Drain survey contractors and town drainage departments must inspect sewers that nobody can enter. They need a tethered, wheeled camera crawler that one person carries from the van, lowers down a manhole and drives from the surface. It must show the pipe ahead, look square at any joint or branch round the wall, and show the tether while backing out. The crew knows the bore before launch.

Contractors buy it from a dealer's catalogue to suit the reel they own. That reel gives 58 V DC through 120 m of tether with a loop resistance of 2.1 ohm. The plug has four contacts, a 3 mm key and an M30 x 1 coupling nut. The tether drags with up to 40 N. Wearing parts must be replaceable in a small workshop.

The maker assembles and tests in house. It buys from foundries, plastics and rubber moulders, sheet-metal and welding shops, gear cutters, machinists, printers, coaters, electronics assemblers and catalogue houses.

| Need | Target or limit |
|---|---|
| Volume | 300 a year |
| Pipe bore | 300 to 1,500 mm |
| Camera to pipe's centre line | within 25 mm, bores of 300 to 600 mm |
| Mass | at most 12 kg |
| Length packed, without plug | at most 650 mm |
| Speed on the level | at least 20 m/min |
| Climb | 25° in wet concrete pipe |
| Full sweep round the wall | at most 20 s |
| Supply at the crawler | 48 V DC, 215 W |
| Tether pull | 490 N |
| Carrying load | 200 N |
| Sealing | IP68, 3 m of water for 24 h |
| Air temperature | -10 to 50 °C |
| Making cost | at most €2,800; tooling €10,000 |

The designer's answer:

### What the pipe and the tether ask for

At the 12 kg limit the crawler weighs 118 N. A 25° climb takes 118 × sin 25° = 50 N and the tether 40 N more. On 150 mm tyres that is 90 × 0.075 / 2 = 3.4 N m a side.

The tyres stand on a curved wall, so the centre line lies about 121 mm above the wheels' flat-floor level in a 300 mm pipe and 288 mm in a 600 mm pipe. The camera has to cover that range.

| Choice | Taken | Rejected |
|---|---|---|
| Camera height | folding arm, set by hand | A fixed mast for 600 mm pipe stands 288 + 60 = 348 mm high with its lamps, too tall for 300 mm. A motor lift adds a sealed drive to the cost, though the crew knows the bore beforehand. |
| Arm's foot | over the rear of the hull | At the hull's front face it adds 223 mm: 771 mm packed, against 650. |
| Drive | two lengthwise motors, gears along each side | Four lengthwise motors need 2 × 96 = 192 mm where 156 is free. A crosswise motor with its shaft needs 116 mm in a 75 mm room. |
| View | endless roll, then tilt | A pan with end stops must unwind between sweeps. |
| Housings | milled from block | Die-casting moulds for a dozen housings would exceed the tooling budget. |

### An arm that keeps the camera level

An upper channel and two lower plates, all 198 mm between pivots, form a parallelogram. It swings from 0 to 66° and lifts the head by 198 × sin 66° = 181 mm. The camera's axis rises from 138 to 319 mm, which reaches the centre line in bores up to about 660 mm.

Two stays hold a slider in the channel, clamped by two M4 thumb screws. Near the folded position the head (about 1.9 kg, 19 N) moves 198 mm per radian and the slider 41, so the clamp must hold 19 × 198 / 41 = 92 N. At 0.5 N m each screw gives about 0.5 / (0.2 × 0.004) = 625 N. Two of them at a friction of 0.15 hold about 190 N.

### Four driven wheels from two motors

Each 24 V, 50 W gearmotor gives 5 N m at 57 rpm. A mitre pair turns the drive through a right angle. Five equal spur gears, module 1 with 58 teeth, then join the two axles, 4 × 58 = 232 mm apart. Three idlers make both wheels turn the same way. After losses 4.7 N m a side remains for the 3.4 needed, and 8 N m for seconds.

At that peak the spur teeth carry 8 / 0.029 = 276 N. That bends a 6 mm face at 276 / (6 × 1 × 0.42) = 110 MPa, about half the 210 or so that hardened 42CrMo4 bears in an idler, whose teeth bend both ways. The mitre teeth carry 8 / 0.0125 = 640 N at their mean radius. Each mitre pinion therefore has two bearings of its own, and the gearhead's shaft carries only torque.

The tyre's shoulder is an arc that lies on the pipe wall. In a 300 mm pipe it touches at about 67 mm radius, which still gives 57 × 2π × 0.067 = 24 m/min.

### Water outside, electronics inside

Each axle passes two lip seals on a hardened 15 mm land, because grit would wear a soft one. The inner lip holds the hull's dry gas and the outer one keeps the water out. Covers and windows seal on nitrile cord 1.5 mm thick in grooves 1.15 deep, a squeeze of 23 %. Nitrile suits the temperature range.

The head is a separate room without gas. Epoxy in the hull's cable gland parts the two, and the sprung lips of the head's seals face the water. These seals still run on soft 303, so spindle and tilt shaft need hard lands too.

### Looking round the wall

The fork rolls without end on a double-row bearing, with a twelve-circuit slip ring in its spindle. The camera tilts ±95° between the cheeks. Both axes use the same 0.25 N m, 12 rpm gearmotor.

- **Roll:** gears of 48:17 give 0.65 N m after losses, at 25°/s.
- **Tilt:** gears of 44:17 through an idler give 0.55 N m, at 27°/s.

The camera sits close to both axes, so these torques mainly turn the seals. Slip clutches set at 1 and 0.9 N m spare the gearheads in a knock. The angle sensors read the driven shafts, so a slip loses no position.

Four 7 W lamps surround the fork. A second camera in the rear housing watches the tether.

### Power, pull and heat

215 W at 48 V is 4.5 A. The tether drops 4.5 × 2.1 = 9.5 V, which leaves 48.5 V. A bought converter, 36 to 75 V in, makes 24 V. It sits with the brake resistor on a 9 mm pad of the belly cover, which passes their heat to the outside.

The plug's nut screws on a stainless socket, held by four M3 screws: 490 / 4 / 5.03 = 24 MPa each. A keyway takes the plug's twist. The head's cable has 175 mm free between its glands, which stand 160 apart when folded, so it follows the arm.

### What each piece is made from

| Pieces | Material | Process |
|---|---|---|
| Chassis, covers, housings, fork, brackets, plates, slider, camera shell and faces | 6061-T6 | milled, anodised |
| Rims, axle carriers, caps, lamp bezels | 6061-T6 | turned, some then milled; left bright, but the motor cap anodised |
| Axles | 420 stainless | turned, milled, hardened, ground |
| Axle and idler gears; idler pins | 42CrMo4 | hobbed; turned; both hardened and ground |
| Head gears; their pinions | brass; 303 stainless | hobbed |
| Socket, spindle, tilt shaft, pivot screws, pinion spacers | 303 stainless | turned |
| Handle eyes | 303 stainless | milled |
| Links, stays, window retainers | 304 sheet | laser-cut; the channel also folded |
| Handle | 301 spring wire | bent |
| Tyres | natural rubber, carbide grit in the tread | compression moulded |
| Boards | FR4 | placed and soldered |

Milling asks for pockets with rounded corners that open towards a cover. Bearings, mitre gears, motors, seals, slip ring, glands and camera modules are bought.

### Building and opening it

1. Press the idler pins into the chassis and fit the axles with their gears.
2. Bring in the motors on their bracket from the belly, and dowel it through the side walls.
3. Add the idlers, side covers, axle carriers, tether socket, rear housing and belly cover.
4. Fit the handle, lower links and stays, then the finished head, the channel and the wheels.

One M6 bolt frees a wheel. Four more screws free the carrier with both its seals, and its bearing seat slides off by hand. With the lower links' two front pivot screws out, four screws at the back of the head uncover its board.

### Check against the brief

| Target | Verdict |
|---|---|
| 300 a year | met: no process needs a larger batch |
| Bore 300 to 1,500 mm | 300 met: the folded head's lamps reach 199 mm, the pipe's crown 121 + 150 = 271; light at 1,500 to be tested |
| Centre line within 25 mm | met: 17 mm above it at 300, adjustable to it at 600 |
| 12 kg | met: 9.8 kg |
| 650 mm | met: 548 mm, stowed handle to camera |
| 20 m/min | met: 24 in the smallest pipe |
| 25° climb | torque met; grip missed: 9.8 kg needs (41 + 40) / (96 × cos 25°) = 0.93 in wide pipes and, wedged in a 300 mm one, still 0.93 × (121 - 75 + 67) / 150 = 0.70. Plain rubber on wet concrete gives 0.45 to 0.75, so the tyres have carbide grit in the tread. Until a wet pull test shows that it gives 0.93, the need stays missed; failing that, the tread needs studs, since even ballast to 12 kg leaves 90 / (118 × cos 25°) = 0.84; the grit may scratch lined pipes |
| Sweep in 20 s | met: 360 / 25 = 14.4 s. Square view just met to 600 mm: the lens is 193 mm ahead of the hull's middle, the front tyres end at 191. In wider bores the arm must stay at 49° or less, as at 66° the hull hides the floor |
| 48 V, 215 W | no margin: the controller holds the 24 V rail to 8.2 A, which makes 8.2 × 24 / 0.93 + 3 = 215 W with the converter's losses and the modem. The draw has to be measured hot, and the 8.2 A lowered if the converter misses its 93 %. The drives' peak at full speed would take 12.4 A × 24 V = 298 W before losses, so at peak torque the crawler slows down to less than 3 / 5.1 = 59 % of its speed |
| 490 N pull | met: 24 MPa in the socket's screws, which yield at 210 or more |
| 200 N carrying | met: 224 MPa in the handle's spring wire, some 280 inside its bend, against a strength above 1,200 |
| IP68 at 3 m | to be tested |
| -10 to 50 °C | to be tested, once the hull's heat at rated torque is worked out |
| Reel's plug | met: M30 x 1 thread, four contacts, 3.2 mm keyway |
| Workshop service | met for axle seals and wheels; a new roll seal means resetting the roll clutch, and a worn tyre is bonded and must be cut off its rim, so tyred rims and a clutch-setting tool have to be offered |
| Cost | neither making nor tooling costed, so both need a priced parts list; the hand-set arm, milled housings and stock mitre gears serve it |

Trade-offs and open points:

- The arm can't be reset inside the pipe. In a 1,500 mm bore the camera sits about 460 mm below centre with the arm at 49°.
- There is no holding brake. Rolling free without power, the crawler would hang on its tether when driving downhill, but on a climb it would run back at anyone in the manhole. A relay for each motor on the main board therefore shorts the windings through its resting contacts when the 24 V rail falls under 18 V. The crawler still creeps back, which has to be tested, and winching in a dead one takes more pull. If the creep can still hurt anyone, the motors need holding brakes.
- The camera's front stands 1.4 mm ahead of the fork, and its screw heads 2.8 mm, so it meets a blockage first. The fork's arms must reach 3 mm further.
- At peak torque the front pinion bearing carries 640 × 18 / 9 = 1,280 N. That is more than the 930 N or so that a 17 x 26 x 5 bearing is rated for at rest, so it may dent the race and needs a life test. First it must give way to a stronger bearing, or the peak drop to 8 × 930 / 1,280 = 5.8 N m.

The tread's grip on wet concrete and the creep without power are still untested. Both hold up the crawler's release, as do the changes asked for above.

design.py (build123d, millimetres) builds the pieces and their assembly, and ends with product, the parts list, where each made piece names the folder of its shop programs. Its other words: bodies: what moves as one, the first standing still; joins: how the copies of a body hold; joints: a tree, each at 0 in the pose drawn; stops: copies that meet at the end of a range; loops: pins that close a linkage; couples: gears, screws, belts and cables; rolls: how it runs on the floor; cables: drawn only; order: each copy with the way it comes from, and how far; show: about six seconds of the product at work; along: threaded on before the wire is fixed; yearly: how many are made in a year; spec: the ratings, loads, sizes and flows of such a product; drives: what moves each axis; tools: tool points with their payload. Part 1 of 4:

FILE: design.py
"""Tethered four-wheel pipe inspection crawler with a hand-set camera lift and a roll-and-tilt head."""
import math
from functools import cache

from build123d import *


RIGHT, LEFT = -1, 1
SIDES = (RIGHT, LEFT)
X, Y, Z = Vector(1, 0, 0), Vector(0, 1, 0), Vector(0, 0, 1)
BASE = (Align.CENTER, Align.CENTER, Align.MIN)
PITCH = {2: 0.4, 2.5: 0.45, 3: 0.5, 4: 0.7, 5: 0.8, 6: 1.0}
CORE = {2: 1.6, 2.5: 2.05, 3: 2.5, 4: 3.3, 5: 4.2, 6: 5.0}
CLEAR = {2: 2.4, 2.5: 2.9, 3: 3.4, 4: 4.5, 6: 6.6}
SUNK_HEAD = {3: 6.72, 4: 8.96}  # ISO 10642
LEAD_IN, FINE_LEAD_IN, CUTTER_TIP = 0.5, 0.3, 0.4  # a chamfer mill's point runs so far beside the edge
EDGE_BREAK = 0.3  # milled on the open edges of chassis and belly cover; smaller housings, rims and links are tumbled. Neither is drawn
SEAL_LEAD = (0.3, 0.8)  # 20 degrees at the mouth of every lip seal's seat, ISO 6194
GRIP, REAM_ROOM = 0.02, 0.8  # bearing seats and pin holes are so much under size; blind ones are drilled so much deeper
JOURNAL = 0.01  # shafts are so much over size where a ball bearing is pressed on, and so much under where it slides
CORD, GROOVE_W, GROOVE_H = 1.5, 2.0, 1.15  # seals of covers and windows, squeezed by 23 %

# Wheels. Sizes named _Y are distances from the crawler's middle plane.
WHEELBASE, TYRE_R, LUG_H, LUGS, LUG_ANGLE = 232, 75, 4, 30, 6.8
AXLE_X, AXLE_Z = WHEELBASE / 2, TYRE_R
WHEELS = [(x, side) for side in SIDES for x in (AXLE_X, -AXLE_X)]
WHEEL_TURN = {AXLE_X: 120, -AXLE_X: 60}
TYRE_Y, CROWN_Y, SHOULDER_R, TREAD_ARC = (73.5, 105), 82, 59, 36
RIM_Y, RIM_LIP, RIM_SEAT_R, RIM_LIP_R, RIM_FLANGE_R, RIM_ROOM_R = (73, 106), 3, 46, 48.5, 57, 43.5
SPOKES, SPOKE_W, SPOKE_Y, SPOKE_SLOT_W, SPOKE_SLOT_R, WINDOW_R, WINDOW_CORNER = 5, 16.5, (96.5, 104.5), 9.5, (16, 38.5), 39.5, 3
HUB_D, HUB_BORE, HUB_Y, HEX_Y, HEX_AF = 24, 15.05, 78, 89, 10
CAP_D, CAP_Y, CAP_WELL_D, CAP_WELL_Y = 26.5, (99, 105), 17, 100.5
LOCK_WASHER = (6.4, 14, 1.5)  # DIN 6796, pressed flat by the bolt

# Chassis, about the middle of its four axles
BODY_L, BODY_H, BODY_Y, BODY_CORNER = 304, 70, 56, 11
DECK = BODY_H / 2
COVER_T, COVER_EDGE, COVER_SINK = 5, 1.5, (6.4, 2.2)
COVER_Y = BODY_Y + COVER_T
COVER_SCREWS = [(sx * x, sz * z) for x, z in ((29, 31), (87, 31), (142, 26.5)) for sx in SIDES for sz in SIDES]
GREASE_PLUG_X = 87
ROOM_X, ROOM_Y, ROOM_R = 134, 37.5, 8.5
ROOF_Z, ROOF_STEP_X, MOTOR_ROOF_X, MOTOR_ROOF_Z, BEVEL_ROOF_Z, VAULT, VAULT_Z = 31, 8, 100, 20.5, 17.5, (41, 80, 23.5), 29
TROUGH_X, TROUGH_Y, TROUGH_Z = 104, 36.5, 21  # takes the folded head
DECK_WELL, DECK_WELL_Z = (12, 37, 30), 24  # between rear housing and handle eyes
HATCH = (-124, -80, 24)  # cable way to the rear housing
BELLY_X, BELLY_Y, BELLY_T, PAD_X, PAD_Y, PAD_T = 141, 48, 3, (-132, -26), 35, 9
BELLY_SCREWS = [(sx * x, sy * 43) for x in (29, 87, 135.5) for sx in SIDES for sy in SIDES]
TONGUE_X, TONGUE_Y = 32, 12  # of the pad, under the brake resistor
VALVE_AT = (72, 12)

# Wheel drive: gearmotor, mitre pair, then five equal spur gears a side
GEAR_M, GEAR_Z, GEAR_Y, GEAR_FLOOR_Y, GEAR_ROOM_R, BACKLASH = 1, 58, (46.5, 52.5), 45, 30.6, 0.08
GEAR_X = [k * GEAR_M * GEAR_Z for k in range(-2, 3)]
IDLERS = [(x, side) for side in SIDES for x in GEAR_X[3:0:-1]]
GEAR_SPOKES, GEAR_SPOKE_W, GEAR_WINDOW_R, GEAR_BORE = 6, 3.5, (11, 24.5), 12.03
IDLER_BUSH, IDLER_BUSH_Y, IDLER_PLAY, IDLER_GRIP = (8, 12, 8), 45.25, 0.04, 0.03  # the pressed bush closes to H7, so the play comes off the pin
IDLER_PIN_Y, IDLER_COLLAR, IDLER_WELL, IDLER_TIP_D, IDLER_UNDERCUT, IDLER_EDGE = (38, 53.4, 58), (11, 1.1), (11.2, 1), 6, (0.7, 0.2), 0.4
TIP_DEPTH, TIP_SLOT, TIP_RELIEF_D = 5, (7, 6.02), 6.2  # the front pin locates the cover, the rear one clocks it in a slot, the middle one is free
BOSS_Y, BOSS_D, IDLER_BOSS_D, WALL_RELIEF, COVER_RELIEF = 53.5, 44, 16, (-97, 48, 21, 5), 2.5
AXLE_D, AXLE_BEARING, END_PLAY, AXLE_SEAL = 12, (12, 24, 6), 0.15, (15, 22, 7)
BEARING_Y = (GEAR_FLOOR_Y - AXLE_BEARING[2], BOSS_Y + 1)
LAND_D, LAND_Y, LAND_RAMP, UNDERCUT = AXLE_SEAL[0], BEARING_Y[1] + AXLE_BEARING[2], (0.6, 1.6), (11.6, 1.1)  # the hard land carries the seals and the wheel
SEAL_Y = (61, 68)
KEY, KEY_Y, MITRE_KEY, MITRE_KEY_Y, KEY_DEPTH, KEYWAY_CORNER = (4, 8), 49.75, (4, 10), 33.25, 2.5, 0.5
MOTOR_KEY, MOTOR_KEY_DEPTH, MOTOR_KEY_AT = (3, 16), 1.8, 11.5
CARRIER_Y, CARRIER_SPIGOT_D, CARRIER_NOSE_D, CARRIER_GROOVE_Y = (54, 76.5), 29, 27, 57
CARRIER_FLANGE_D, CARRIER_FLANGE_T, CARRIER_PCD, CARRIER_PLAY = 41, 4, 34.5, 0.02
MOTOR_Y, MOTOR_X, MOTOR_D, MOTOR_L, GEARHEAD_L, MOTOR_PCD, MOTOR_BOSS, MOTOR_SHAFT = 18.5, 78, 36, 96, 40, 28, (22, 2.5), (8, 20)
PLANET_CARRIER, PLANET_CARRIER_AT = (24, 3), 12  # one with the gearhead's shaft, behind its bearings
MITRE_M, MITRE_Z, MITRE_FACE, MITRE_HUB_Y, PINION_BACK, PINION_SHOULDER_D = 1.5, 20, 7, 27.5, 34.5, 19.5
MOTOR_PLATE_T, MOTOR_PLATE_Y, MOTOR_PLATE_SCREWS, BRACKET_DOWELS = 5, 37, [(0, -14), (0, 14)], [(side * MOTOR_Y, side * 16.5) for side in SIDES]
BRACKET_X, BRACKET_T, BRACKET_Z, BRACKET_STEP, BRACKET_LIP_D, BRACKET_PLAY = MOTOR_X + MOTOR_PLATE_T, 15.5, 20, (8, 17), 23.5, 0.05
# Two dowels a side take the mitre gears' reaction, 530 N each at 8 N m. The screws only clamp; they go into four ears beside the motors, clear of the axle gears
CHASSIS_DOWELS, CHASSIS_DOWEL, BRACKET_SCREWS = [(BRACKET_X + 4, sz * 15.5) for sz in SIDES], (5, 16), [(BRACKET_X - 4.5, sz * 16) for sz in SIDES]
BRACKET_EAR, MOTOR_PLATE_CORNER, DOWEL_PLAY = (8.5, 12.7), 12.6, 0.03
# Each motor's mitre gear runs in two bearings of its own, so that the gearhead's shaft carries only torque
PINION_BEARING, PINION_SPACER = (17, 26, 5), (17.1, 20, 4)
PINION_BEARING_X = (BRACKET_X, BRACKET_X + PINION_BEARING[2] + PINION_SPACER[2])
PINION_SHOULDER_X = PINION_BEARING_X[1] + PINION_BEARING[2]

# Tether socket
SOCKET_Z, SOCKET_D, SOCKET_L, SOCKET_NOSE, SOCKET_THREAD = 5, 31, 80, (28.5, 4.5), (30, 12)
SOCKET_FLANGE, SOCKET_PCD, SOCKET_SPIGOT, SOCKET_BORE, SOCKET_MOUTH, SOCKET_WEB = (44, 6), 37.5, (28, 6), 22, (24, 14), 4
# The connector's flats lie in a double-D hole; a tubular peg spanner tightens its nut through the bore. A keyway in the mouth takes the plug's twist
CONNECTOR_NUT, CONNECTOR_L, CONNECTOR_AF, CONNECTOR_PLAY, CONNECTOR_FLANGE, CONNECTOR_RING, SOCKET_KEYWAY = (16, 1, 20, 3), 10, 14.5, 0.2, (22, 3), 17, (3.2, 13, 8)

# Rear housing, which also carries the lift's lower pivots
FLANGE_X, FLANGE_Y, FLANGE_Z, FLANGE_CORNER = (-141, 8), 53, 39.5, 8
FLANGE_SCREWS = [(x, sy * 41.5) for x in (-134, -89, -44, 0) for sy in SIDES]
BOX_FRONT, BOX_TOP, BOX_CORNER, LIFT_Y = -60, 86, 4, 35
FOOT_X, FOOT_STEP_X, FOOT_TOP, PROP_Y = -5, -40, 55, 31
FOOT_EDGE, FOOT_EDGE_X = 1, -53  # the chamfer runs out before the cutter meets the box
BOX_ROOM, BOX_NECK, FOOT_ROOM, BOX_ROOF, FOOT_ROOF = (-124, -78, 31.5), (-66, 21), (-13, 17.5), 82.5, 51
GLAND_Z, REAR_CAMERA_Z = 75.5, (FLANGE_Z + BOX_TOP) / 2
GLAND_BORE, GLAND_THREAD, POTTING_L = 6.5, 6, 14  # epoxy fills the hull's gland up to its seal
HEAD_CABLE_BOW = (-8, 27, 200)  # the head cable's slack bows forward and to the left between the stays

# Lift. u runs along a link from its lower pivot, v square to it.
LINK_L, LIFT_ANGLE, PROP_L, EAR_R = 198, 62.5, 120, 7.5
UPPER_PIVOT, LOWER_PIVOT = Vector(-71, 0, 77), Vector(-24, 0, 47.5)
PIVOT_STEP = LOWER_PIVOT - UPPER_PIVOT
BUSH, BUSH_FLANGE = (6, 8, 4), (12, 1)
PLATE_T, CHANNEL_T, CHANNEL_TOP, CHANNEL_U = 2.66, 1.9, 13, (25, 168)
PIVOT_PLAY = 0.35  # on each side of the bushes; the folded channel is up to 0.5 wider or narrower than drawn
LINK_Y = LIFT_Y + PIVOT_PLAY + BUSH_FLANGE[1]
CRANK_V, CRANK_U = (6.5, 22), (21, 13)
NOTCH_U, NOTCH_W, MIDDLE_SLOT_U, MIDDLE_SLOT_W = 65, 48, 106, 22
SIDE_SLOT_U, SIDE_SLOT_W, CLAMP_SLOT_U, CLAMP_SLOT_W = (90, 164), 6.8, (89, 154), 4.8
SLIDER_U, SLIDER_LOW, CLAMP_U, CLAMP_Y = (-16, 6), -5, -10, 22
PIVOT_HEAD, PIVOT_SLOT, PIVOT_THREAD = (11, 3), (1.6, 1.5), (4, 8)
WASHER = (4.3, 12, 1)

# Handle
HANDLE_AT, HANDLE_ANGLE, HANDLE_D, HANDLE_END_Y = Vector(58.5, 0, 46), 46.8, 5, 14.5
HANDLE_Y = 46  # its legs pass outside the pivot screws' heads, so that it stows flat on the rear housing's flange
HANDLE_SIDE, HANDLE_TIP, HANDLE_BEND = 286, 310, 10
EYE_Y, EYE_L, EYE_FOOT, EYE_R, EYE_SCREW_X = (23, 32), 41, 4.5, 7, 15.5
EYE_BORE, EYE_BUSH = 7.8, (4.76, 7.94, 8)  # the bush is squeezed between rod and eye
HANDLE_THREAD, HANDLE_WASHER, HANDLE_PLAY = 9, (5.3, 10, 1), 0.1  # a lock nut inside each eye keeps the rod's end in it

# Head: x from the upper link's top pivot, z from the roll axis
HEAD_PIVOT_Z = 14
CASE_X, CASE_STEP, CASE_WING_Z, CASE_SPINE_Y, CASE_Z, CASE_EDGE = (-8, 22), (6, -14.5), 25.5, 25, 39, 1
CASE_ROOM, CASE_WING_ROOM, CASE_FLOORS = (20.5, 34.9), (30.5, 14), (12, 6, 0)
PLUG_ROOM_Z, PLUG_FLOOR_X = 17.5, 9  # for the head cable's plug and the leads that come round the board's lower edge
CASE_SCREWS, CASE_SINK = [(sy * 30, sz * 21) for sy in SIDES for sz in SIDES], (6, 10)  # from behind, to uncover the head board
CASE_GLAND_Z, CASE_PLUG_Z = -25.5, -2
MOTOR_CAP, MOTOR_CAP_THREAD, MOTOR_CAP_BORE = (24, 19), (20, 7), 16.8
PLATE_X, PLATE_Z, PLATE_CORNER = 27.5, 41, 4
PLATE_SCREWS = [(sy * 30.3, sz * 35.5) for sy in SIDES for sz in SIDES]
PLATE_DOWELS, DOWEL, DOWEL_GRIP = [(-30, -28.5), (30, 28.5)], (3, 10), 6
LAMP_WAYS, LEAD_BUSH = [(sy * 17, sz * 31) for sy in SIDES for sz in SIDES], (5, 7, 6.5, 9, 1)  # one for each lamp, behind it and nearer the roll axis, far from the gears
BOARD_POSTS, POST_H, STUD = [(-17.5, 0), (17.5, 0)], 6, 5
SENSOR_BOARD, SENSOR_CHIP, CHIP_OFFSET, SENSOR_WELL, SENSOR_HOLE = (10, 7, 1), (3, 3, 2.2), 1.5, (12.7, 4.3), 4.5
ROLL_SENSOR_R, ROLL_SENSOR_ANGLES = 16, (135, 45)  # two chips, a quarter turn apart over the magnet's rim, read its axial field of 64 mT as sine and cosine
LOBE_X, LOBE_R, LOBE_BLEND = (40, 57), 16, 5
LOBE_EDGE, LOBE_EDGE_ARC = 2, (-30, 175)  # the rear chamfer runs out before the cutter meets the plate
LAMPS = [(sy * 26, sz * 44.5) for sy in SIDES for sz in SIDES]
BEZEL, BEZEL_THREAD, BEZEL_BORE, LAMP_GLASS = (30, 2.5), (26, 5.25), 21, (24.8, 2)
LAMP_LEDGE_X, LAMP_FLOOR_X, LAMP_WELL_D = LOBE_X[1] - BEZEL_THREAD[1] - LAMP_GLASS[1] - GROOVE_H, 43.5, 21.2
ROLL_ROOM, ROLL_FLOOR_X, LAMP_WIRE_X, LAMP_WIRE_D = (22.5, 37, 4), 36.5, 47.5, 7.8
ROLL_BEARING, ROLL_BEARING_X, ROLL_SEAL, ROLL_SEAL_X, ROLL_WAY_D, ROLL_GEAR_X, ROLL_SEAT_D = (20, 32, 10), 40, (24, 32, 4), 52.5, 28, 29.5, 19
ROLL_SHOULDER_X, ROLL_RAMP = ROLL_BEARING_X + ROLL_BEARING[2], (1.25, 2.5)  # the ramp lifts the seal's lip from 21.5, as DIN 3760 asks
HEAD_M, HEAD_FACE, PINION_Z, ROLL_Z, TILT_IDLER_Z, TILT_Z = 0.8, 4, 17, 48, 30, 44
ROLL_MOTOR_Z = HEAD_M * (PINION_Z + ROLL_Z) / 2
MINI_D, MINI_GEARHEAD, MINI_L, MINI_BOSS, MINI_SHAFT, MINI_FLAT, MINI_HOLES = 16, 17, 44, (6, 1.5), (3, 11.5), (0.5, 8), 6
SLIP_D, SLIP_L, SLIP_FLANGE, SLIP_PCD, SLIP_ROTOR = 12.5, 17, (24, 2.2), 18, (7.8, 6)
SLIP_SLEEVE, SPINDLE_BORE = (7.6, 10.6, 5), 10.4  # the soft sleeve turns the rotor, takes up its runout and pulls out for service
SPINDLE_FLANGE_D, SPINDLE_FLANGE_X, SPINDLE_PCD, SPINDLE_SPIGOT = 36, 58, 29.4, (16, 6)
SPINDLE_SINK = (5, 2.7)  # DIN 74 Km for M2.5: all that fits between the seal's land and the flange's rim

# Fork and camera
FORK_X, FORK_Z, FORK_Y, FORK_CORNER, FORK_BEVEL_X = (63, 165), 27.5, 33, 7, 71
GAP_X, GAP_Y, GAP_R, TILT_X = 100, 20.5, 6.5, 134.5
CHEEK_T, CHEEK_SLOPE, CHEEK_SINK = 6, (5.2, 3), (5.4, 2.6)
CHEEK_SCREWS = [(x, sz * 24.5) for x in (73, 115, 157) for sz in SIDES]
CHEEK_ROOM, CHEEK_FLOOR_Y, CHEEK_ROOF, CHEEK_SEAL = (76, 154.5, 19.2), 31, 3.8, (69.3, 158, 21.3)
ROOT_ROOM, ROOT_FLOOR_Y, BOARD_RELIEF = (71.5, 97, 16), 24, (122, 12.5, 1)
TILT_IDLER_X = TILT_X - HEAD_M * (TILT_Z + TILT_IDLER_Z) / 2
TILT_MOTOR_X = TILT_IDLER_X - HEAD_M * (TILT_IDLER_Z + PINION_Z) / 2
TILT_BEARING, TILT_SEAL, TILT_PIN, TILT_SEAT_D, TILT_BORE = (10, 19, 5), (10, 17, 3), (4, 12), 8, 6
WAIST_D, WAIST_Y, WAIST_RAMP, TILT_CLIP_D, TILT_FLAT = 9, (-12.5, 14.5), 1.5, 8.6, (4, 5)  # slot, flat and groove lie too deep to touch a seal on the way in
TILT_GEAR_Y, TILT_END_Y, TILT_CLAMP_Y, TILT_EXIT_Y, TILT_SEAL_Y, TILT_RANGE = 31.5, 34.6, 10.5, -6, 17.7, 95
TILT_MAGNET, TILT_SENSOR_R = (WAIST_D + 0.05, 20, 2.5), 15  # the chip, beside the rim, gets 97 mT radially and 35 across, and trims that ellipse out
CAMERA_Y, CAMERA_R, CAMERA_X, CAMERA_EDGE, CAMERA_RIB, CAMERA_BACK = 20, 27, 23, 4, (9, 4), -12
SEAM_X, SEAM = 4, (0.5, 0.4)  # the seam across the camera's top and bottom is a slit in one shell
FACE_T, RETAINER_T, FACE_SCREWS = 7, 1.9, [(sx * 16, sy * 23) for sx in SIDES for sy in SIDES]
FACE_ROOM, LENS_GLASS, LENS_HOLE, SPOT_GLASS, SPOT_AT, SPOT_WELL = (15.3, 22.6, 7.3), (20, 2), 15, (12, 2), 18.3, (9, 5.5)
MODULE, MODULE_POST, MODULE_SCREWS = 28, 6.4, [(-11, -11), (11, 11)]

# Slip clutches. Disc springs clamp each brass gear dry between steel faces; the nut is set to slip at the drive's peak, and locked
# Springs: bore, outside, thickness, free height. Nuts: thread, pitch, outside, thickness. Wells in the gears: diameter, depth.
GEAR_PLAY = 0.03
ROLL_SPRING, ROLL_SPRING_GAP, ROLL_NUT, ROLL_WELL = (20.4, 31.7, 0.4, 1.1), 1.2, (ROLL_SEAT_D, 1, 24, 3), (32, 3.7)  # two nested, 150 N: 1 N m
ROLL_WEB, ROLL_HUB_D, ROLL_MAGNET = (36, 2), 22.4, (24.05, 28, 2)
ROLL_NUT_X = ROLL_GEAR_X + ROLL_WELL[1] - ROLL_SPRING_GAP
ROLL_END_X, ROLL_THREAD_X = ROLL_NUT_X - ROLL_NUT[3], ROLL_NUT_X + 2
TILT_SPRING, TILT_SPRING_GAP, TILT_NUT, TILT_WELL = (8.2, 16, 0.6, 1.05), 0.8, (TILT_SEAT_D, 0.75, 11, 3), (16.5, 2.6)  # 330 N: 0.9 N m
TILT_COLLAR_D, TILT_COLLAR_Y, NUT_RECESS = 14, CHEEK_FLOOR_Y + 1, (15, 4.6)
TILT_WEB_Y = TILT_COLLAR_Y + HEAD_FACE - TILT_WELL[1]
TILT_NUT_Y, TILT_THREAD_Y = TILT_WEB_Y + TILT_SPRING_GAP, TILT_WEB_Y - 0.3

# Electronics on the belly cover
MAIN_BOARD, MAIN_X, MAIN_POST_H, BOARD_T = (92, 66), -76, 20, 1.6
MAIN_POSTS = [(sx * 42, sy * 29) for sx in SIDES for sy in SIDES]
CONVERTER, CONVERTER_X, CONVERTER_HOLES = (58, 37, 13), -59, [(-25, -14), (25, 14)]
MODEM, MODEM_X, MODEM_HOLES = (34, 44, 12), -110, [(-13, -18), (13, 18)]
RESISTOR, RESISTOR_X, RESISTOR_HOLES = (44, 20, 7), 6, [(-18, -5.5), (18, 5.5)]
MODULES = [(CONVERTER_X, CONVERTER_HOLES), (MODEM_X, MODEM_HOLES), (RESISTOR_X, RESISTOR_HOLES)]
MODULE_HOLES = [(at + x, y) for at, holes in MODULES for x, y in holes]
HEAD_BOARD, HEAD_BOARD_Z = (59, 23), 1.5
FORK_BOARD, FORK_BOARD_X, FORK_BOARD_HOLES = (20, 36), 108, [(0, -15.5), (0, 15.5)]
MAIN_PLUGS = {"supply": (40, 0), "right motor": (39, -16.5), "left motor": (39, 16.5), "right Halls": (26, -27.5), "left Halls": (26, 27.5),
              "brake": (6.5, 0), "head": (-28, 0), "rear": (-36, 14), "modem": (-40, -10)}
HEAD_PLUGS = {"trunk": (9.4, -8), "slip ring": (-10.5, -8), "right lower lamp": (17.8, 8.3), "right upper lamp": (11.8, 8.3), "roll motor": (5.4, 8.3),
              "roll sensors": (-3.1, 8.3), "left upper lamp": (-11, 8.3), "left lower lamp": (-17, 8.3)}
FORK_PLUGS = {"slip data": (-6.5, -10.8), "slip supply": (-6.5, -2.9), "slip drive": (-6.5, 5.5), "tilt motor": (-6.5, 12.9),
              "camera data": (6.5, -10.8), "camera supply": (6.5, -2.9), "tilt sensor": (6.5, 5)}


# ---- Features that many pieces share

def polar(radius, count, start=0):
    return [(radius * math.cos(a), radius * math.sin(a)) for a in (math.radians(start + 360 * k / count) for k in range(count))]


def spun(profile):
    """A solid of revolution about Z through (radius, z) points."""
    return Solid.revolve(Face(Wire.make_polygon([(r, 0, z) for r, z in profile])), 360, Axis.Z)


def sink(points, way, profile):
    with Locations(*[Plane(origin=p, z_dir=way).location for p in points]):
        add(spun([(0, 0), *profile, *([(0, profile[-1][1])] if profile[-1][0] else [])]), mode=Mode.SUBTRACT)


def bore(points, way, *steps, lead=0):
    """Flat-bottomed holes of (diameter, depth) steps, with a lead-in at the mouth."""
    profile, top = [(steps[0][0] / 2 + lead, 0)] if lead else [], lead
    for d, depth in steps:
        profile, top = profile + [(d / 2, top), (d / 2, depth)], depth
    sink(points, way, profile)


def tapped(points, way, d, grip):
    """Blind tapped holes for screws that enter by grip: thread, run-out and drill point."""
    thread = round(grip + 1.6 * PITCH[d], 1)
    hole = round(thread + 1.7 * PITCH[d], 1)
    sink(points, way, [(d / 2, 0), (d / 2, thread), (CORE[d] / 2, thread), (CORE[d] / 2, hole), (0, hole + 0.3 * CORE[d])])


def pin_holes(points, way, d, depth):
    bore(points, way, (d - GRIP, depth), (d - 0.2, depth + REAM_ROOM))


def countersunk(points, way, depth, d=3):
    sink(points, way, [(SUNK_HEAD[d] / 2, 0), (CLEAR[d] / 2, (SUNK_HEAD[d] - CLEAR[d]) / 2), (CLEAR[d] / 2, depth)])


def seal_seat(points, way, d, depth):
    sink(points, way, [(d / 2 + SEAL_LEAD[0], 0), (d / 2, SEAL_LEAD[1]), (d / 2, depth)])


def run_out(points, way, size):
    """Where a chamfer ends, the cutter leaves its cone."""
    sink(points, way, [(size + CUTTER_TIP, 0), (0, size + CUTTER_TIP)])


def pocket(outline, plane, depth):
    extrude(plane * outline, amount=depth, dir=plane.z_dir, mode=Mode.SUBTRACT)


def seal_groove(outline, plane, depth=GROOVE_H):
    """An O-ring groove along the rim of outline."""
    rim = outline.face().outer_wire()
    pocket(Face(rim.offset_2d(GROOVE_W / 2), [rim.offset_2d(-GROOVE_W / 2)]), plane, depth)


@cache
def panel(x0, x1, half, radius):
    with BuildSketch() as outline:
        with Locations(((x0 + x1) / 2, 0)):
            RectangleRounded(x1 - x0, 2 * half, radius)
    return outline.sketch


@cache
def cross(wide, high, outer, inner):
    """Two crossed rectangles, given by their half sizes, with rounded corners."""
    with BuildSketch() as outline:
        Rectangle(2 * wide[0], 2 * wide[1])
        Rectangle(2 * high[0], 2 * high[1])
        fillet([v for v in outline.vertices() if abs(v.X) > wide[0] - 0.01 or abs(v.Y) > high[1] - 0.01], outer)
        fillet([v for v in outline.vertices() if abs(abs(v.X) - high[0]) + abs(abs(v.Y) - wide[1]) < 0.01], inner)
    return outline.sketch


def half_tooth(module, teeth, radius, backlash):
    """Half the angle that a 20 degree involute tooth covers at a radius."""
    pitch, pressure = module * teeth / 2, math.radians(20)
    at = math.acos(min(1, pitch * math.cos(pressure) / radius))
    return (math.pi * module / 2 - backlash) / (2 * pitch) + math.tan(pressure) - pressure - math.tan(at) + at


@cache
def spur_outline(module, teeth):
    pitch = module * teeth / 2
    root, tip = pitch - 1.25 * module, pitch + module
    start = max(root, pitch * math.cos(math.radians(20)))

    def at(k, side, radius):
        angle = 2 * math.pi * k / teeth + side * half_tooth(module, teeth, radius, BACKLASH)
        return radius * math.cos(angle), radius * math.sin(angle)

    edges = []
    for k in range(teeth):
        for side in SIDES:
            edges.append(Edge.make_three_point_arc(at(k, side, start), at(k, side, pitch), at(k, side, tip)))
            if start > root:
                edges.append(Edge.make_line(at(k, side, root), at(k, side, start)))
        edges += [Edge.make_line(at(k, -1, tip), at(k, 1, tip)), Edge.make_line(at(k, 1, root), at(k + 1, -1, root))]
    return Face(Wire(edges))


# ---- Chassis

@cache
def body_outline():
    with BuildSketch() as outline:
        Rectangle(BODY_L, BODY_H)
        chamfer(outline.vertices(), BODY_CORNER)
    return outline.sketch


@cache
def gear_room(grow=0):
    """The scalloped room round the five gears of one side."""
    with BuildSketch() as outline:
        with Locations(*[(x, 0) for x in GEAR_X]):
            Circle(GEAR_ROOM_R + grow)
        fillet([v for v in outline.vertices() if abs(v.Y) > 1], 22 - grow)
    return outline.sketch


@cache
def wall_relief():
    """Thins the wall between gear case and room, but for the bosses of the idler pins."""
    with BuildSketch() as outline:
        add(panel(*WALL_RELIEF[:3], GAP_R))
        with Locations(*[(x, 0) for x in GEAR_X[1:3]]):
            Circle(IDLER_BOSS_D / 2, mode=Mode.SUBTRACT)
    return outline.sketch


def side_seal():
    return gear_room(1.9)


def belly_seal():
    return panel(-ROOM_X - 1.8, ROOM_X + 1.8, ROOM_Y + 1.8, ROOM_R + 1.8)


def deck_seal():
    return panel(BOX_ROOM[0] - 5, FOOT_ROOM[0] + 4, BOX_ROOM[2] + 3.5, 10)


EYE_SCREWS = [(HANDLE_AT.X + sx * EYE_SCREW_X, side * sum(EYE_Y) / 2) for side in SIDES for sx in SIDES]
IDLER_SEAT_Y = GEAR_FLOOR_Y - IDLER_WELL[1]


def make_chassis():
    with BuildPart() as chassis:
        extrude(Plane.XZ * body_outline(), amount=BODY_Y, both=True)
        # Room for motors and boards, open to the belly
        belly = Plane.XY.offset(-DECK)
        pocket(panel(-BODY_L, BODY_L, BELLY_Y + 0.1, 1), belly, BELLY_T)
        for outline, roof in ((panel(-ROOM_X, ROOM_X, ROOM_Y, ROOM_R), BEVEL_ROOF_Z), (panel(-ROOM_X, MOTOR_ROOF_X, ROOM_Y, ROOM_R), MOTOR_ROOF_Z),
                              (panel(-ROOM_X, ROOF_STEP_X, ROOM_Y, ROOM_R), ROOF_Z), (panel(*VAULT, ROOM_R), VAULT_Z)):
            pocket(outline, belly, DECK + roof)
        seal_groove(belly_seal(), belly.offset(BELLY_T))
        tapped([(x, y, BELLY_T - DECK) for x, y in BELLY_SCREWS], Z, 3, 5)
        # Deck
        deck = Plane.XY.offset(DECK)
        pocket(panel(*HATCH, ROOM_R), deck, ROOF_Z - DECK)
        pocket(panel(TROUGH_X, BODY_L, TROUGH_Y, ROOM_R), deck, TROUGH_Z - DECK)
        pocket(panel(*DECK_WELL, ROOM_R), deck, DECK_WELL_Z - DECK)
        seal_groove(deck_seal(), deck, -GROOVE_H)
        tapped([(x, y, DECK) for x, y in FLANGE_SCREWS], -Z, 3, 5.5)
        tapped([(x, y, DECK) for x, y in EYE_SCREWS], -Z, 4, 7.5)
        bore([(*VALVE_AT, DECK)], -Z, (5, DECK - VAULT_Z))
        # A gear case in each flank
        for side in SIDES:
            flank, inward = Plane.XZ.offset(-side * BODY_Y), -side * Y
            pocket(gear_room(), flank, side * (BODY_Y - GEAR_FLOOR_Y))
            pocket(wall_relief(), flank, side * (BODY_Y - GEAR_FLOOR_Y + WALL_RELIEF[3]))
            seal_groove(side_seal(), flank, side * GROOVE_H)
            tapped([(x, side * BODY_Y, z) for x, z in COVER_SCREWS], inward, 3, 5.2)
            bore([(x, side * GEAR_FLOOR_Y, 0) for x in GEAR_X[::4]], inward, (AXLE_BEARING[1], AXLE_BEARING[2]), (21, GEAR_FLOOR_Y - ROOM_Y), lead=LEAD_IN)
            bore([(x, side * GEAR_FLOOR_Y, 0) for x in GEAR_X[1:4]], inward, IDLER_WELL)
            bore([(x, side * IDLER_SEAT_Y, 0) for x in GEAR_X[1:4]], inward, (IDLER_BUSH[0], IDLER_SEAT_Y - ROOM_Y), lead=FINE_LEAD_IN)
            bore([(x, side * GEAR_FLOOR_Y, z) for x, z in CHASSIS_DOWELS], inward, (CHASSIS_DOWEL[0] - GRIP, GEAR_FLOOR_Y - ROOM_Y), lead=FINE_LEAD_IN)
            countersunk([(x, side * GEAR_FLOOR_Y, z) for x, z in BRACKET_SCREWS], inward, GEAR_FLOOR_Y - ROOM_Y, 4)
        # Seat of the tether socket
        bore([(-BODY_L / 2, 0, SOCKET_Z)], X, (SOCKET_SPIGOT[0], BODY_L / 2 - ROOM_X), lead=LEAD_IN)
        tapped([(-BODY_L / 2, y, SOCKET_Z + z) for y, z in polar(SOCKET_PCD / 2, 4, 45)], X, 3, 6)
    return chassis.part


CARRIER_SCREWS = polar(CARRIER_PCD / 2, 4, 45)
PIN_TIPS = [(x, 0, BOSS_Y - BODY_Y) for x in GEAR_X[1:4]]


def tip_slot():
    with BuildSketch() as slot:
        SlotOverall(*TIP_SLOT)
    return slot.sketch


def make_side_cover():
    with BuildPart() as cover:
        extrude(body_outline(), amount=COVER_T)
        chamfer(cover.edges().group_by(Axis.Z)[-1], COVER_EDGE)
        with BuildSketch():  # thinned inside the seal
            add(panel(BOSS_D / 2 + 2 - AXLE_X, GREASE_PLUG_X - 6, WALL_RELIEF[2], GAP_R))
        extrude(amount=COVER_RELIEF, mode=Mode.SUBTRACT)
        with BuildSketch(Plane.XY.offset(COVER_RELIEF)):  # bosses for the axle carriers and the idler pins
            with Locations(*[(x, 0) for x in GEAR_X[::4]]):
                Circle(BOSS_D / 2)
            with Locations(*[(x, 0) for x in GEAR_X[1:4]]):
                Circle(IDLER_BOSS_D / 2)
        extrude(amount=BOSS_Y - BODY_Y - COVER_RELIEF)
        bore([(x, 0, COVER_T) for x in GEAR_X[::4]], -Z, (CARRIER_SPIGOT_D, COVER_Y - BOSS_Y), lead=LEAD_IN)
        tapped([(x + u, v, COVER_T) for x in GEAR_X[::4] for u, v in CARRIER_SCREWS], -Z, 3, 4)
        rear, middle, front = PIN_TIPS
        bore([front], Z, (IDLER_TIP_D, TIP_DEPTH), (IDLER_TIP_D - 0.2, TIP_DEPTH + REAM_ROOM), lead=LEAD_IN)
        bore([middle], Z, (TIP_RELIEF_D, TIP_DEPTH), lead=LEAD_IN)
        pocket(tip_slot(), Plane(rear), TIP_DEPTH)
        chamfer(cover.edges(Select.LAST).group_by(Axis.Z)[0], LEAD_IN)
        bore([(x, y, COVER_T) for x, y in COVER_SCREWS], -Z, COVER_SINK, (CLEAR[3], COVER_T))
        bore([(GREASE_PLUG_X, 0, COVER_T)], -Z, (5, COVER_T))
    return cover.part


def make_belly_cover():
    with BuildPart() as cover:
        extrude(panel(-BELLY_X, BELLY_X, BELLY_Y, 2), amount=BELLY_T)
        with BuildSketch() as pad:  # spreads the heat of converter and brake resistor
            add(panel(*PAD_X, PAD_Y, ROOM_R))
            add(panel(PAD_X[0], TONGUE_X, TONGUE_Y, 4))
            fillet(pad.vertices().filter_by(lambda v: abs(v.X - PAD_X[1]) + abs(abs(v.Y) - TONGUE_Y) < 0.01), ROOM_R)
        extrude(amount=PAD_T)
        countersunk([(x, y, 0) for x, y in BELLY_SCREWS], Z, BELLY_T)
        tapped([(MAIN_X + x, y, PAD_T) for x, y in MAIN_POSTS], -Z, 3, STUD)
        tapped([(x, y, PAD_T) for x, y in MODULE_HOLES], -Z, 3, 5)
    return cover.part


MOTOR_SCREWS = [(side * MOTOR_Y + u, v) for side in SIDES for u, v in polar(MOTOR_PCD / 2, 4, 45)]


def make_motor_plate():
    with BuildPart() as plate:
        Box(MOTOR_PLATE_T, 2 * MOTOR_PLATE_Y, 2 * BRACKET_Z, align=(Align.MIN, Align.CENTER, Align.CENTER))
        chamfer(plate.edges().filter_by(Axis.X), MOTOR_PLATE_CORNER)  # it lies between the bracket's ears
        bore([(0, side * MOTOR_Y, 0) for side in SIDES], X, (MOTOR_BOSS[0] + 0.1, MOTOR_PLATE_T), lead=0.3)
        countersunk([(MOTOR_PLATE_T, y, z) for y, z in MOTOR_SCREWS], -X, MOTOR_PLATE_T)
        bore([(0, y, z) for y, z in MOTOR_PLATE_SCREWS], X, (CLEAR[4], MOTOR_PLATE_T))
        bore([(0, y, z) for y, z in BRACKET_DOWELS], X, (DOWEL[0] + DOWEL_PLAY, MOTOR_PLATE_T))
    return plate.part


def make_motor_bracket():
    half, (step_x, step_z), (ear_x, ear_leg) = ROOM_Y - BRACKET_PLAY, BRACKET_STEP, BRACKET_EAR
    with BuildPart() as bracket:
        with BuildSketch(Plane.YZ.offset(-ear_x)) as outline:
            Rectangle(2 * half, 2 * BRACKET_Z)
            chamfer(outline.vertices(), 1)
        extrude(amount=ear_x + step_x)
        with BuildSketch(Plane.YZ.offset(-ear_x)) as way:  # for motor plate and motors; an ear stays in each corner
            Rectangle(2 * half, 2 * BRACKET_Z)
            chamfer(way.vertices(), ear_leg)
        extrude(amount=ear_x, mode=Mode.SUBTRACT)
        Box(BRACKET_T, 2 * half, 2 * step_z, align=(Align.MIN, Align.CENTER, Align.CENTER))  # lower, under the roof of the mitre gears
        bore([(0, side * MOTOR_Y, 0) for side in SIDES], X, (PINION_BEARING[1], PINION_SHOULDER_X + END_PLAY - BRACKET_X), (BRACKET_LIP_D, BRACKET_T), lead=LEAD_IN)
        tapped([(0, y, z) for y, z in MOTOR_PLATE_SCREWS], X, 4, 7)
        pin_holes([(0, y, z) for y, z in BRACKET_DOWELS], X, DOWEL[0], DOWEL_GRIP)
        for side in SIDES:
            bore([(x - BRACKET_X, side * half, z) for x, z in BRACKET_SCREWS], -side * Y, (4, ear_leg))
            deep = CHASSIS_DOWEL[1] - GEAR_FLOOR_Y + half + 0.5
            bore([(x - BRACKET_X, side * half, z) for x, z in CHASSIS_DOWELS], -side * Y, (CHASSIS_DOWEL[0] + DOWEL_PLAY, deep), (CHASSIS_DOWEL[0] - 0.2, deep + REAM_ROOM), lead=FINE_LEAD_IN)
    return bracket.part


def make_pinion_spacer():
    with BuildPart() as spacer:
        Cylinder(PINION_SPACER[1] / 2, PINION_SPACER[2], align=BASE)
        bore([(0, 0, PINION_SPACER[2])], -Z, PINION_SPACER[::2], lead=0.3)
    return spacer.part


def make_axle_carrier():
    (back, nose), spigot, top = CARRIER_Y, CARRIER_SPIGOT_D / 2 - CARRIER_PLAY / 2, COVER_Y + CARRIER_FLANGE_T
    with BuildPart() as carrier:
        with BuildSketch(Plane.XZ):
            Polygon((0, back), (spigot - LEAD_IN, back), (spigot, back + LEAD_IN), (spigot, CARRIER_GROOVE_Y), (spigot - GROOVE_H, CARRIER_GROOVE_Y),
                    (spigot - GROOVE_H, CARRIER_GROOVE_Y + GROOVE_W), (spigot, CARRIER_GROOVE_Y + GROOVE_W), (spigot, COVER_Y), (CARRIER_FLANGE_D / 2, COVER_Y),
                    (CARRIER_FLANGE_D / 2, top - LEAD_IN), (CARRIER_FLANGE_D / 2 - LEAD_IN, top), (CARRIER_NOSE_D / 2, top), (CARRIER_NOSE_D / 2, nose - 1),
                    (CARRIER_NOSE_D / 2 - 1, nose), (0, nose), align=None)
        revolve(axis=Axis.Z)
        bore([(0, 0, back)], Z, (AXLE_BEARING[1], LAND_Y + END_PLAY - back), (LAND_D + 1, nose - back), lead=LEAD_IN)
        seal_seat([(0, 0, LAND_Y + END_PLAY)], Z, AXLE_SEAL[1], SEAL_Y[1] + AXLE_SEAL[2] - LAND_Y - END_PLAY)
        bore([(u, v, top) for u, v in CARRIER_SCREWS], -Z, (CLEAR[3], CARRIER_FLANGE_T))
    return carrier.part


AXLE_END_Y, WHEEL_GRIP = CAP_Y[0] - 0.5, 12.5
CLIP_Y = {AXLE_X: MITRE_HUB_Y, -AXLE_X: BEARING_Y[0]}


def axle(clip, keys):
    """Both bearings are pressed on from the inner end, so that nothing passes over the land but its seals."""
    pilot, seat, land, tip = (AXLE_D - JOURNAL) / 2, (AXLE_D + JOURNAL) / 2, LAND_D / 2, AXLE_D / 2 - 0.3
    groove, end, relief = AXLE_D / 2 - 0.25, clip - 2.6, LAND_Y - UNDERCUT[1]
    with BuildPart() as shaft:
        with BuildSketch(Plane.XZ):
            Polygon((0, end), (pilot - LEAD_IN, end), (pilot, end + LEAD_IN), (pilot, BEARING_Y[0]), (seat, BEARING_Y[0]), (seat, relief), (UNDERCUT[0] / 2, relief),
                    (UNDERCUT[0] / 2, LAND_Y), (land, LAND_Y), (land, HEX_Y - LAND_RAMP[1]), (land - LAND_RAMP[0], HEX_Y), (tip, HEX_Y), (tip, AXLE_END_Y - 0.7),
                    (tip - 0.7, AXLE_END_Y), (0, AXLE_END_Y), align=None)
            with Locations((groove, clip)):  # DIN 471 groove
                Rectangle(1, 1.1, align=(Align.MIN, Align.MAX), mode=Mode.SUBTRACT)
        revolve(axis=Axis.Z)
        with BuildSketch(Plane.XY.offset(HEX_Y)):  # drives the wheel, whose hub is clamped against the land's end
            Circle(AXLE_D)
            RegularPolygon(HEX_AF / 2 - 0.03, 6, major_radius=False, mode=Mode.SUBTRACT)
        extrude(amount=AXLE_END_Y - HEX_Y, mode=Mode.SUBTRACT)
        with BuildSketch(Plane.YZ.offset(AXLE_D / 2 - KEY_DEPTH)):
            for (width, length), y in keys:
                with Locations((0, y)):
                    SlotOverall(length, width, rotation=90)
        extrude(amount=KEY[0], mode=Mode.SUBTRACT)
        tapped([(0, 0, AXLE_END_Y)], -Z, 6, WHEEL_GRIP)
    return shaft.part


def make_front_axle():
    return axle(CLIP_Y[AXLE_X], [(KEY, KEY_Y), (MITRE_KEY, MITRE_KEY_Y)])


def make_rear_axle():
    return axle(CLIP_Y[-AXLE_X], [(KEY, KEY_Y)])


KEYWAY_R, MOTOR_KEYWAY_R = AXLE_D / 2 + 1.8, MOTOR_SHAFT[0] / 2 + 1.4  # DIN 6885


def keyway(radius=KEYWAY_R, width=KEY[0], corner=KEYWAY_CORNER):
    with BuildSketch() as way:
        Rectangle(radius, width, align=(Align.MIN, Align.CENTER))
        fillet(way.vertices().group_by(Axis.X)[-1], corner)
    return way.sketch


@cache
def gear_windows():
    with BuildSketch() as windows:
        Circle(GEAR_WINDOW_R[1])
        Circle(GEAR_WINDOW_R[0], mode=Mode.SUBTRACT)
        with PolarLocations(sum(GEAR_WINDOW_R) / 2, GEAR_SPOKES):
            Rectangle(GEAR_WINDOW_R[1], GEAR_SPOKE_W, mode=Mode.SUBTRACT)
        fillet(windows.vertices(), WINDOW_CORNER)
    return windows.sketch


def make_idler_gear():
    with BuildPart() as gear:
        extrude(Plane.XY.offset(GEAR_Y[0]) * spur_outline(GEAR_M, GEAR_Z), amount=GEAR_Y[1] - GEAR_Y[0], dir=Z)
        bore([(0, 0, GEAR_Y[1])], -Z, (IDLER_BUSH[1], GEAR_Y[1] - GEAR_Y[0]), lead=0.3)
        pocket(gear_windows(), Plane.XY, BOSS_Y)
    return gear.part


# The idler pin's ground rounds, and the undercut at the shoulder of each: diameter, from, to
PIN_FOOT = (IDLER_BUSH[0] + IDLER_GRIP, IDLER_PIN_Y[0], IDLER_SEAT_Y)
PIN_JOURNAL = (IDLER_BUSH[0] - IDLER_PLAY, IDLER_SEAT_Y + IDLER_COLLAR[1], IDLER_PIN_Y[1])
PIN_TIP = (IDLER_TIP_D - JOURNAL, *IDLER_PIN_Y[1:])
PIN_UNDERCUTS = [(d - 2 * IDLER_UNDERCUT[1], start, start + IDLER_UNDERCUT[0]) for d, start in ((PIN_FOOT[0], IDLER_SEAT_Y - IDLER_UNDERCUT[0]), PIN_JOURNAL[:2], PIN_TIP[:2])]


def make_idler_pin():
    """Pressed into the chassis down to its collar; the bush runs on its journal."""
    with BuildPart() as pin:
        for d, start, end in (PIN_FOOT, (IDLER_COLLAR[0], PIN_FOOT[2], PIN_JOURNAL[1]), PIN_JOURNAL, PIN_TIP):
            with Locations((0, 0, start)):
                Cylinder(d / 2, end - start, align=BASE)
        chamfer([pin.edges().filter_by(GeomType.CIRCLE).filter_by_position(Axis.Z, y, y).sort_by(SortBy.RADIUS)[-1] for y in IDLER_PIN_Y], IDLER_EDGE)
        for d, start, end in PIN_UNDERCUTS:
            with Locations((0, 0, start)):
                add(ring(d, IDLER_COLLAR[0], end - start), mode=Mode.SUBTRACT)
    return pin.part


def make_axle_gear():
    with BuildPart() as gear:
        extrude(Plane.XY.offset(GEAR_Y[0]) * spur_outline(GEAR_M, GEAR_Z), amount=GEAR_Y[1] - GEAR_Y[0], dir=Z)
        with Locations((0, 0, GEAR_FLOOR_Y)):
            Cylinder(9, BEARING_Y[1] - GEAR_FLOOR_Y, align=BASE)  # spaces the two inner rings
        bore([(0, 0, BEARING_Y[1])], -Z, (GEAR_BORE, BEARING_Y[1] - GEAR_FLOOR_Y), lead=0.3)
        pocket(gear_windows(), Plane.XY, BOSS_Y)
        pocket(keyway(), Plane.XY, BEARING_Y[1])
    return gear.part


RIM_SECTION = [(0, HUB_Y), (HUB_D / 2, HUB_Y), (HUB_D / 2, SPOKE_Y[0]), (RIM_ROOM_R, SPOKE_Y[0]), (RIM_ROOM_R, RIM_Y[0] + 2), (RIM_ROOM_R + 2, RIM_Y[0]),
               (RIM_FLANGE_R, RIM_Y[0]), (RIM_FLANGE_R, RIM_Y[0] + RIM_LIP), (RIM_SEAT_R, RIM_Y[0] + RIM_LIP), (RIM_SEAT_R, RIM_Y[1] - RIM_LIP), (RIM_LIP_R, RIM_Y[1] - RIM_LIP),
               (RIM_LIP_R, RIM_Y[1] - LEAD_IN), (RIM_LIP_R - LEAD_IN, RIM_Y[1]), (WINDOW_R, RIM_Y[1]), (WINDOW_R, SPOKE_Y[1]), (CAP_D / 2 + 0.25, SPOKE_Y[1]),
               (CAP_D / 2 + 0.25, CAP_Y[0]), (0, CAP_Y[0])]


def make_rim():
    with BuildPart() as rim:
        with BuildSketch(Plane.XZ):
            Polygon(*RIM_SECTION, align=None)
        revolve(axis=Axis.Z)
        with BuildSketch(Plane.XY.offset(SPOKE_Y[0])) as windows:  # five twin spokes
            Circle(WINDOW_R)
            with PolarLocations(WINDOW_R / 2, SPOKES):
                Rectangle(WINDOW_R + 1, SPOKE_W, mode=Mode.SUBTRACT)
            fillet(windows.vertices().filter_by(lambda v: abs(v.Y) > 0.01 or v.X < 0 and v.X > -WINDOW_R + 1), WINDOW_CORNER)
            with PolarLocations(sum(SPOKE_SLOT_R) / 2, SPOKES):
                SlotOverall(SPOKE_SLOT_R[1] - SPOKE_SLOT_R[0], SPOKE_SLOT_W)
        extrude(amount=RIM_Y[1] - SPOKE_Y[0], mode=Mode.SUBTRACT)
        bore([(0, 0, HUB_Y)], Z, (HUB_BORE, HEX_Y - HUB_Y), lead=LEAD_IN)
        with BuildSketch(Plane.XY.offset(HEX_Y)):
            RegularPolygon(HEX_AF / 2, 6, major_radius=False)
        extrude(amount=CAP_Y[0] - HEX_Y, mode=Mode.SUBTRACT)
    return rim.part

def tyre_section(drop):
    """The tyre's section, drop below the tops of the lugs. Its shoulder is rounded off to lie on the wall of a pipe."""
    (inner, outer), crown = TYRE_Y, TYRE_R - drop
    with BuildSketch(Plane.XZ) as section:
        with BuildLine():
            Polyline((SHOULDER_R - drop, outer), (RIM_LIP_R, outer), (RIM_LIP_R, RIM_Y[1] - RIM_LIP), (RIM_SEAT_R, RIM_Y[1] - RIM_LIP), (RIM_SEAT_R, RIM_Y[0] + RIM_LIP),
                     (RIM_FLANGE_R, RIM_Y[0] + RIM_LIP), (RIM_FLANGE_R, inner), (crown, inner), (crown, CROWN_Y))
            RadiusArc((crown, CROWN_Y), (SHOULDER_R - drop, outer), -TREAD_ARC)
        make_face()
    return section.sketch


def make_tyre():
    lug = Solid.revolve(tyre_section(0).face(), LUG_ANGLE, Axis.Z).rotate(Axis.Z, -LUG_ANGLE / 2)
    with BuildPart() as tyre:
        revolve(tyre_section(LUG_H), axis=Axis.Z)
        with PolarLocations(0, LUGS, 180 / LUGS):
            add(lug)
    return tyre.part


def make_hub_cap():
    with BuildPart() as cap:
        with Locations((0, 0, CAP_Y[0])):
            Cylinder(CAP_D / 2, CAP_Y[1] - CAP_Y[0], align=BASE)
        chamfer(cap.edges().group_by(Axis.Z)[-1], 1)
        bore([(0, 0, CAP_Y[1])], -Z, (CAP_WELL_D, CAP_Y[1] - CAP_WELL_Y), (CLEAR[6], CAP_Y[1] - CAP_Y[0]), lead=1)
    return cap.part


def double_d(d, flats, corner=0):
    with BuildSketch() as outline:
        Circle(d / 2)
        Rectangle(flats, d + 1, mode=Mode.INTERSECT)
        if corner:
            fillet(outline.vertices(), corner)
    return outline.sketch


def connector_hole():
    return double_d(CONNECTOR_NUT[0] + CONNECTOR_PLAY, CONNECTOR_AF + CONNECTOR_PLAY, 3.3)


def make_tether_socket():
    """The coupling nut of the tether's plug screws on its M30 x 1 thread and takes the cable's pull."""
    spigot, shoulder, nose = SOCKET_SPIGOT[0] / 2 - 0.02, SOCKET_L - SOCKET_THREAD[1], SOCKET_L - SOCKET_NOSE[1]
    thread, root, back = SOCKET_THREAD[0] / 2, SOCKET_NOSE[0] / 2, -SOCKET_SPIGOT[1]
    with BuildPart() as socket:
        with BuildSketch(Plane.XZ):
            Polygon((0, back), (spigot - LEAD_IN, back), (spigot, back + LEAD_IN), (spigot, -2 - GROOVE_W), (spigot - GROOVE_H, -2 - GROOVE_W), (spigot - GROOVE_H, -2), (spigot, -2),
                    (spigot, 0), (SOCKET_FLANGE[0] / 2, 0), (SOCKET_FLANGE[0] / 2, SOCKET_FLANGE[1] - 1), (SOCKET_FLANGE[0] / 2 - 1, SOCKET_FLANGE[1]), (SOCKET_D / 2, SOCKET_FLANGE[1]),
                    (SOCKET_D / 2, shoulder), (root, shoulder), (root, shoulder + 2), (thread, shoulder + 2), (thread, nose - thread + root), (root, nose),
                    (root, SOCKET_L - LEAD_IN), (root - LEAD_IN, SOCKET_L), (0, SOCKET_L), align=None)
        revolve(axis=Axis.Z)
        bore([(0, 0, SOCKET_L)], -Z, SOCKET_MOUTH, lead=LEAD_IN)
        pocket(connector_hole(), Plane.XY.offset(SOCKET_L - SOCKET_MOUTH[1]), -SOCKET_WEB)
        with BuildSketch(Plane.XY.offset(SOCKET_L)):
            with Locations((0, SOCKET_KEYWAY[1] / 2)):
                SlotOverall(SOCKET_KEYWAY[1], SOCKET_KEYWAY[0], rotation=90)
        extrude(amount=-SOCKET_KEYWAY[2], mode=Mode.SUBTRACT)
        bore([(0, 0, back)], Z, (SOCKET_BORE, SOCKET_L - back - SOCKET_MOUTH[1] - SOCKET_WEB))
        bore([(u, v, 0) for u, v in polar(SOCKET_PCD / 2, 4, 45)], Z, (CLEAR[3], SOCKET_FLANGE[1]))
    return socket.part


REAR_FACE_X = FLANGE_X[0] + FACE_T + RETAINER_T + 1.5
HOUSING_PIVOTS = [p + side * y * Y for p, y in ((UPPER_PIVOT, LIFT_Y), (LOWER_PIVOT, PROP_Y)) for side in SIDES]


def make_rear_housing():
    rear, front = FLANGE_X
    with BuildPart() as housing:
        with BuildSketch(Plane.XY.offset(DECK)) as flange:
            with Locations((rear, 0)):
                Rectangle(front - rear, 2 * FLANGE_Y, align=(Align.MIN, Align.CENTER))
            chamfer(flange.vertices().group_by(Axis.X)[-1], FLANGE_CORNER)
        extrude(amount=FLANGE_Z - DECK)
        chamfer(housing.edges().group_by(Axis.Z)[-1].filter_by(lambda e: e.center().X > rear + 1), 1)
        with BuildSketch(Plane.XY.offset(FLANGE_Z)) as box:
            with Locations((rear, 0)):
                Rectangle(BOX_FRONT - rear, 2 * LIFT_Y, align=(Align.MIN, Align.CENTER))
            chamfer(box.vertices().group_by(Axis.X)[-1], BOX_CORNER)
            chamfer(box.vertices().group_by(Axis.X)[0], 1)
        extrude(amount=BOX_TOP - FLANGE_Z)
        chamfer(housing.edges().group_by(Axis.Z)[-1], 1)
        with BuildSketch(Plane.XY.offset(FLANGE_Z)) as foot:  # narrows to make room for the stays
            half = [(BOX_FRONT - BOX_CORNER, LIFT_Y), (FOOT_STEP_X - LIFT_Y + PROP_Y, LIFT_Y), (FOOT_STEP_X, PROP_Y), (FOOT_X, PROP_Y)]
            Polygon(*[(x, -y) for x, y in half], *half[::-1], align=None)
            fillet(foot.vertices().group_by(Axis.X)[-1], 4)
            fillet(foot.vertices().filter_by(lambda v: abs(v.X - FOOT_STEP_X) < 0.01), GAP_R)
        extrude(amount=FOOT_TOP - FLANGE_Z)
        with BuildPart(mode=Mode.SUBTRACT):
            whole = extrude(foot.sketch, amount=FOOT_TOP - FLANGE_Z, mode=Mode.PRIVATE)
            add(whole)
            add(whole.solid().chamfer(FOOT_EDGE, None, whole.edges().group_by(Axis.Z)[-1]), mode=Mode.SUBTRACT)
            split(bisect_by=Plane.YZ.offset(FOOT_EDGE_X))
        run_out([(FOOT_EDGE_X, side * (LIFT_Y + CUTTER_TIP), FOOT_TOP) for side in SIDES], -Z, FOOT_EDGE)
        under = Plane.XY.offset(DECK)
        pocket(panel(*BOX_ROOM, GAP_R), under, BOX_ROOF - DECK)
        pocket(panel(BOX_ROOM[0], *BOX_NECK, GAP_R), under, BOX_ROOF - DECK)
        pocket(panel(BOX_ROOM[0], *FOOT_ROOM, GAP_R), under, FOOT_ROOF - DECK)
        countersunk([(x, y, FLANGE_Z) for x, y in FLANGE_SCREWS], -Z, FLANGE_Z - DECK)
        for p in HOUSING_PIVOTS:
            tapped([p], -math.copysign(1, p.Y) * Y, *PIVOT_THREAD)
        bore([(BOX_FRONT, 0, GLAND_Z)], -X, (12, BOX_FRONT - BOX_NECK[0]))
        # Seat of the rear camera
        wall = Plane((rear, 0, REAR_CAMERA_Z), Z, X)
        pocket(panel(-CAMERA_Y - 0.15, CAMERA_Y + 0.15, CAMERA_R + 0.15, CAMERA_EDGE), wall, REAR_FACE_X - rear)
        pocket(face_room(), wall, BOX_ROOM[0] - rear + 3)
        tapped([(REAR_FACE_X, v, REAR_CAMERA_Z + u) for u, v in FACE_SCREWS], X, 2.5, 3.1)
    return housing.part


# ---- Lift

@cache
def channel_flange():
    with BuildSketch() as outline:
        with Locations((LINK_L / 2, 0)):
            SlotCenterToCenter(LINK_L, 2 * EAR_R)
        with Locations((CHANNEL_U[0], 0)):
            Rectangle(CHANNEL_U[1] - CHANNEL_U[0], CHANNEL_TOP - 2 * CHANNEL_T, align=Align.MIN)
        with Locations((sum(SIDE_SLOT_U) / 2, 0)):
            SlotCenterToCenter(SIDE_SLOT_U[1] - SIDE_SLOT_U[0], SIDE_SLOT_W, mode=Mode.SUBTRACT)
        with Locations((0, 0), (LINK_L, 0)):
            Circle(BUSH[1] / 2, mode=Mode.SUBTRACT)
    return outline.sketch


@cache
def channel_windows():
    with BuildSketch() as windows:
        with Locations((CHANNEL_U[0], 0)):
            SlotOverall(2 * (NOTCH_U - CHANNEL_U[0]), NOTCH_W)
        with Locations((CHANNEL_U[1], 0)):
            SlotOverall(2 * (CHANNEL_U[1] - MIDDLE_SLOT_U), MIDDLE_SLOT_W)
        with Locations(*[(sum(CLAMP_SLOT_U) / 2, side * CLAMP_Y) for side in SIDES]):
            SlotCenterToCenter(CLAMP_SLOT_U[1] - CLAMP_SLOT_U[0], CLAMP_SLOT_W)
    return windows.sketch


def make_upper_link():
    with BuildPart() as link:
        with BuildSketch(Plane.YZ.offset(CHANNEL_U[0])):  # the back with its two bends
            RectangleRounded(2 * (LINK_Y + CHANNEL_T), 2 * CHANNEL_TOP, 2 * CHANNEL_T)
            RectangleRounded(2 * LINK_Y, 2 * (CHANNEL_TOP - CHANNEL_T), CHANNEL_T, mode=Mode.SUBTRACT)
            with Locations((0, CHANNEL_TOP - 2 * CHANNEL_T)):
                Rectangle(4 * LINK_Y, CHANNEL_TOP, align=(Align.CENTER, Align.MIN), mode=Mode.INTERSECT)
        extrude(amount=CHANNEL_U[1] - CHANNEL_U[0])
        pocket(channel_windows(), Plane.XY, CHANNEL_TOP)
        for side in SIDES:
            extrude(Plane.XZ.offset(-side * LINK_Y) * channel_flange(), amount=CHANNEL_T, dir=side * Y)
    return link.part


def make_lower_link():
    with BuildPart() as link:
        with BuildSketch() as outline:
            # Each end is cranked, so that the link lies close under the upper one when folded
            flanks = []
            for corner, turn in (((CRANK_U[0], CRANK_V[0]), -1), ((CRANK_U[1], CRANK_V[1]), 1)):
                angle = math.atan2(corner[1], corner[0]) + turn * math.acos(EAR_R / math.hypot(*corner))
                flanks.append([(EAR_R * math.cos(angle), EAR_R * math.sin(angle)), corner])
            with BuildLine():
                for flank in flanks:
                    FilletPolyline(*flank, *[(LINK_L - u, v) for u, v in flank[::-1]], radius=8)
                tip = (-EAR_R * math.cos(math.pi / 4), -EAR_R * math.sin(math.pi / 4))
                mirror(ThreePointArc(flanks[0][0], tip, flanks[1][0]), about=Plane.YZ.offset(LINK_L / 2))
            make_face()
            with Locations((0, 0), (LINK_L, 0)):
                Circle(BUSH[1] / 2, mode=Mode.SUBTRACT)
        extrude(amount=PLATE_T)
    return link.part


def make_lift_stay():
    with BuildPart() as prop:
        with BuildSketch():
            with Locations((PROP_L / 2, 0)):
                SlotCenterToCenter(PROP_L, 2 * EAR_R)
            with Locations((0, 0), (PROP_L, 0)):
                Circle(BUSH[1] / 2, mode=Mode.SUBTRACT)
        extrude(amount=PLATE_T)
    return prop.part
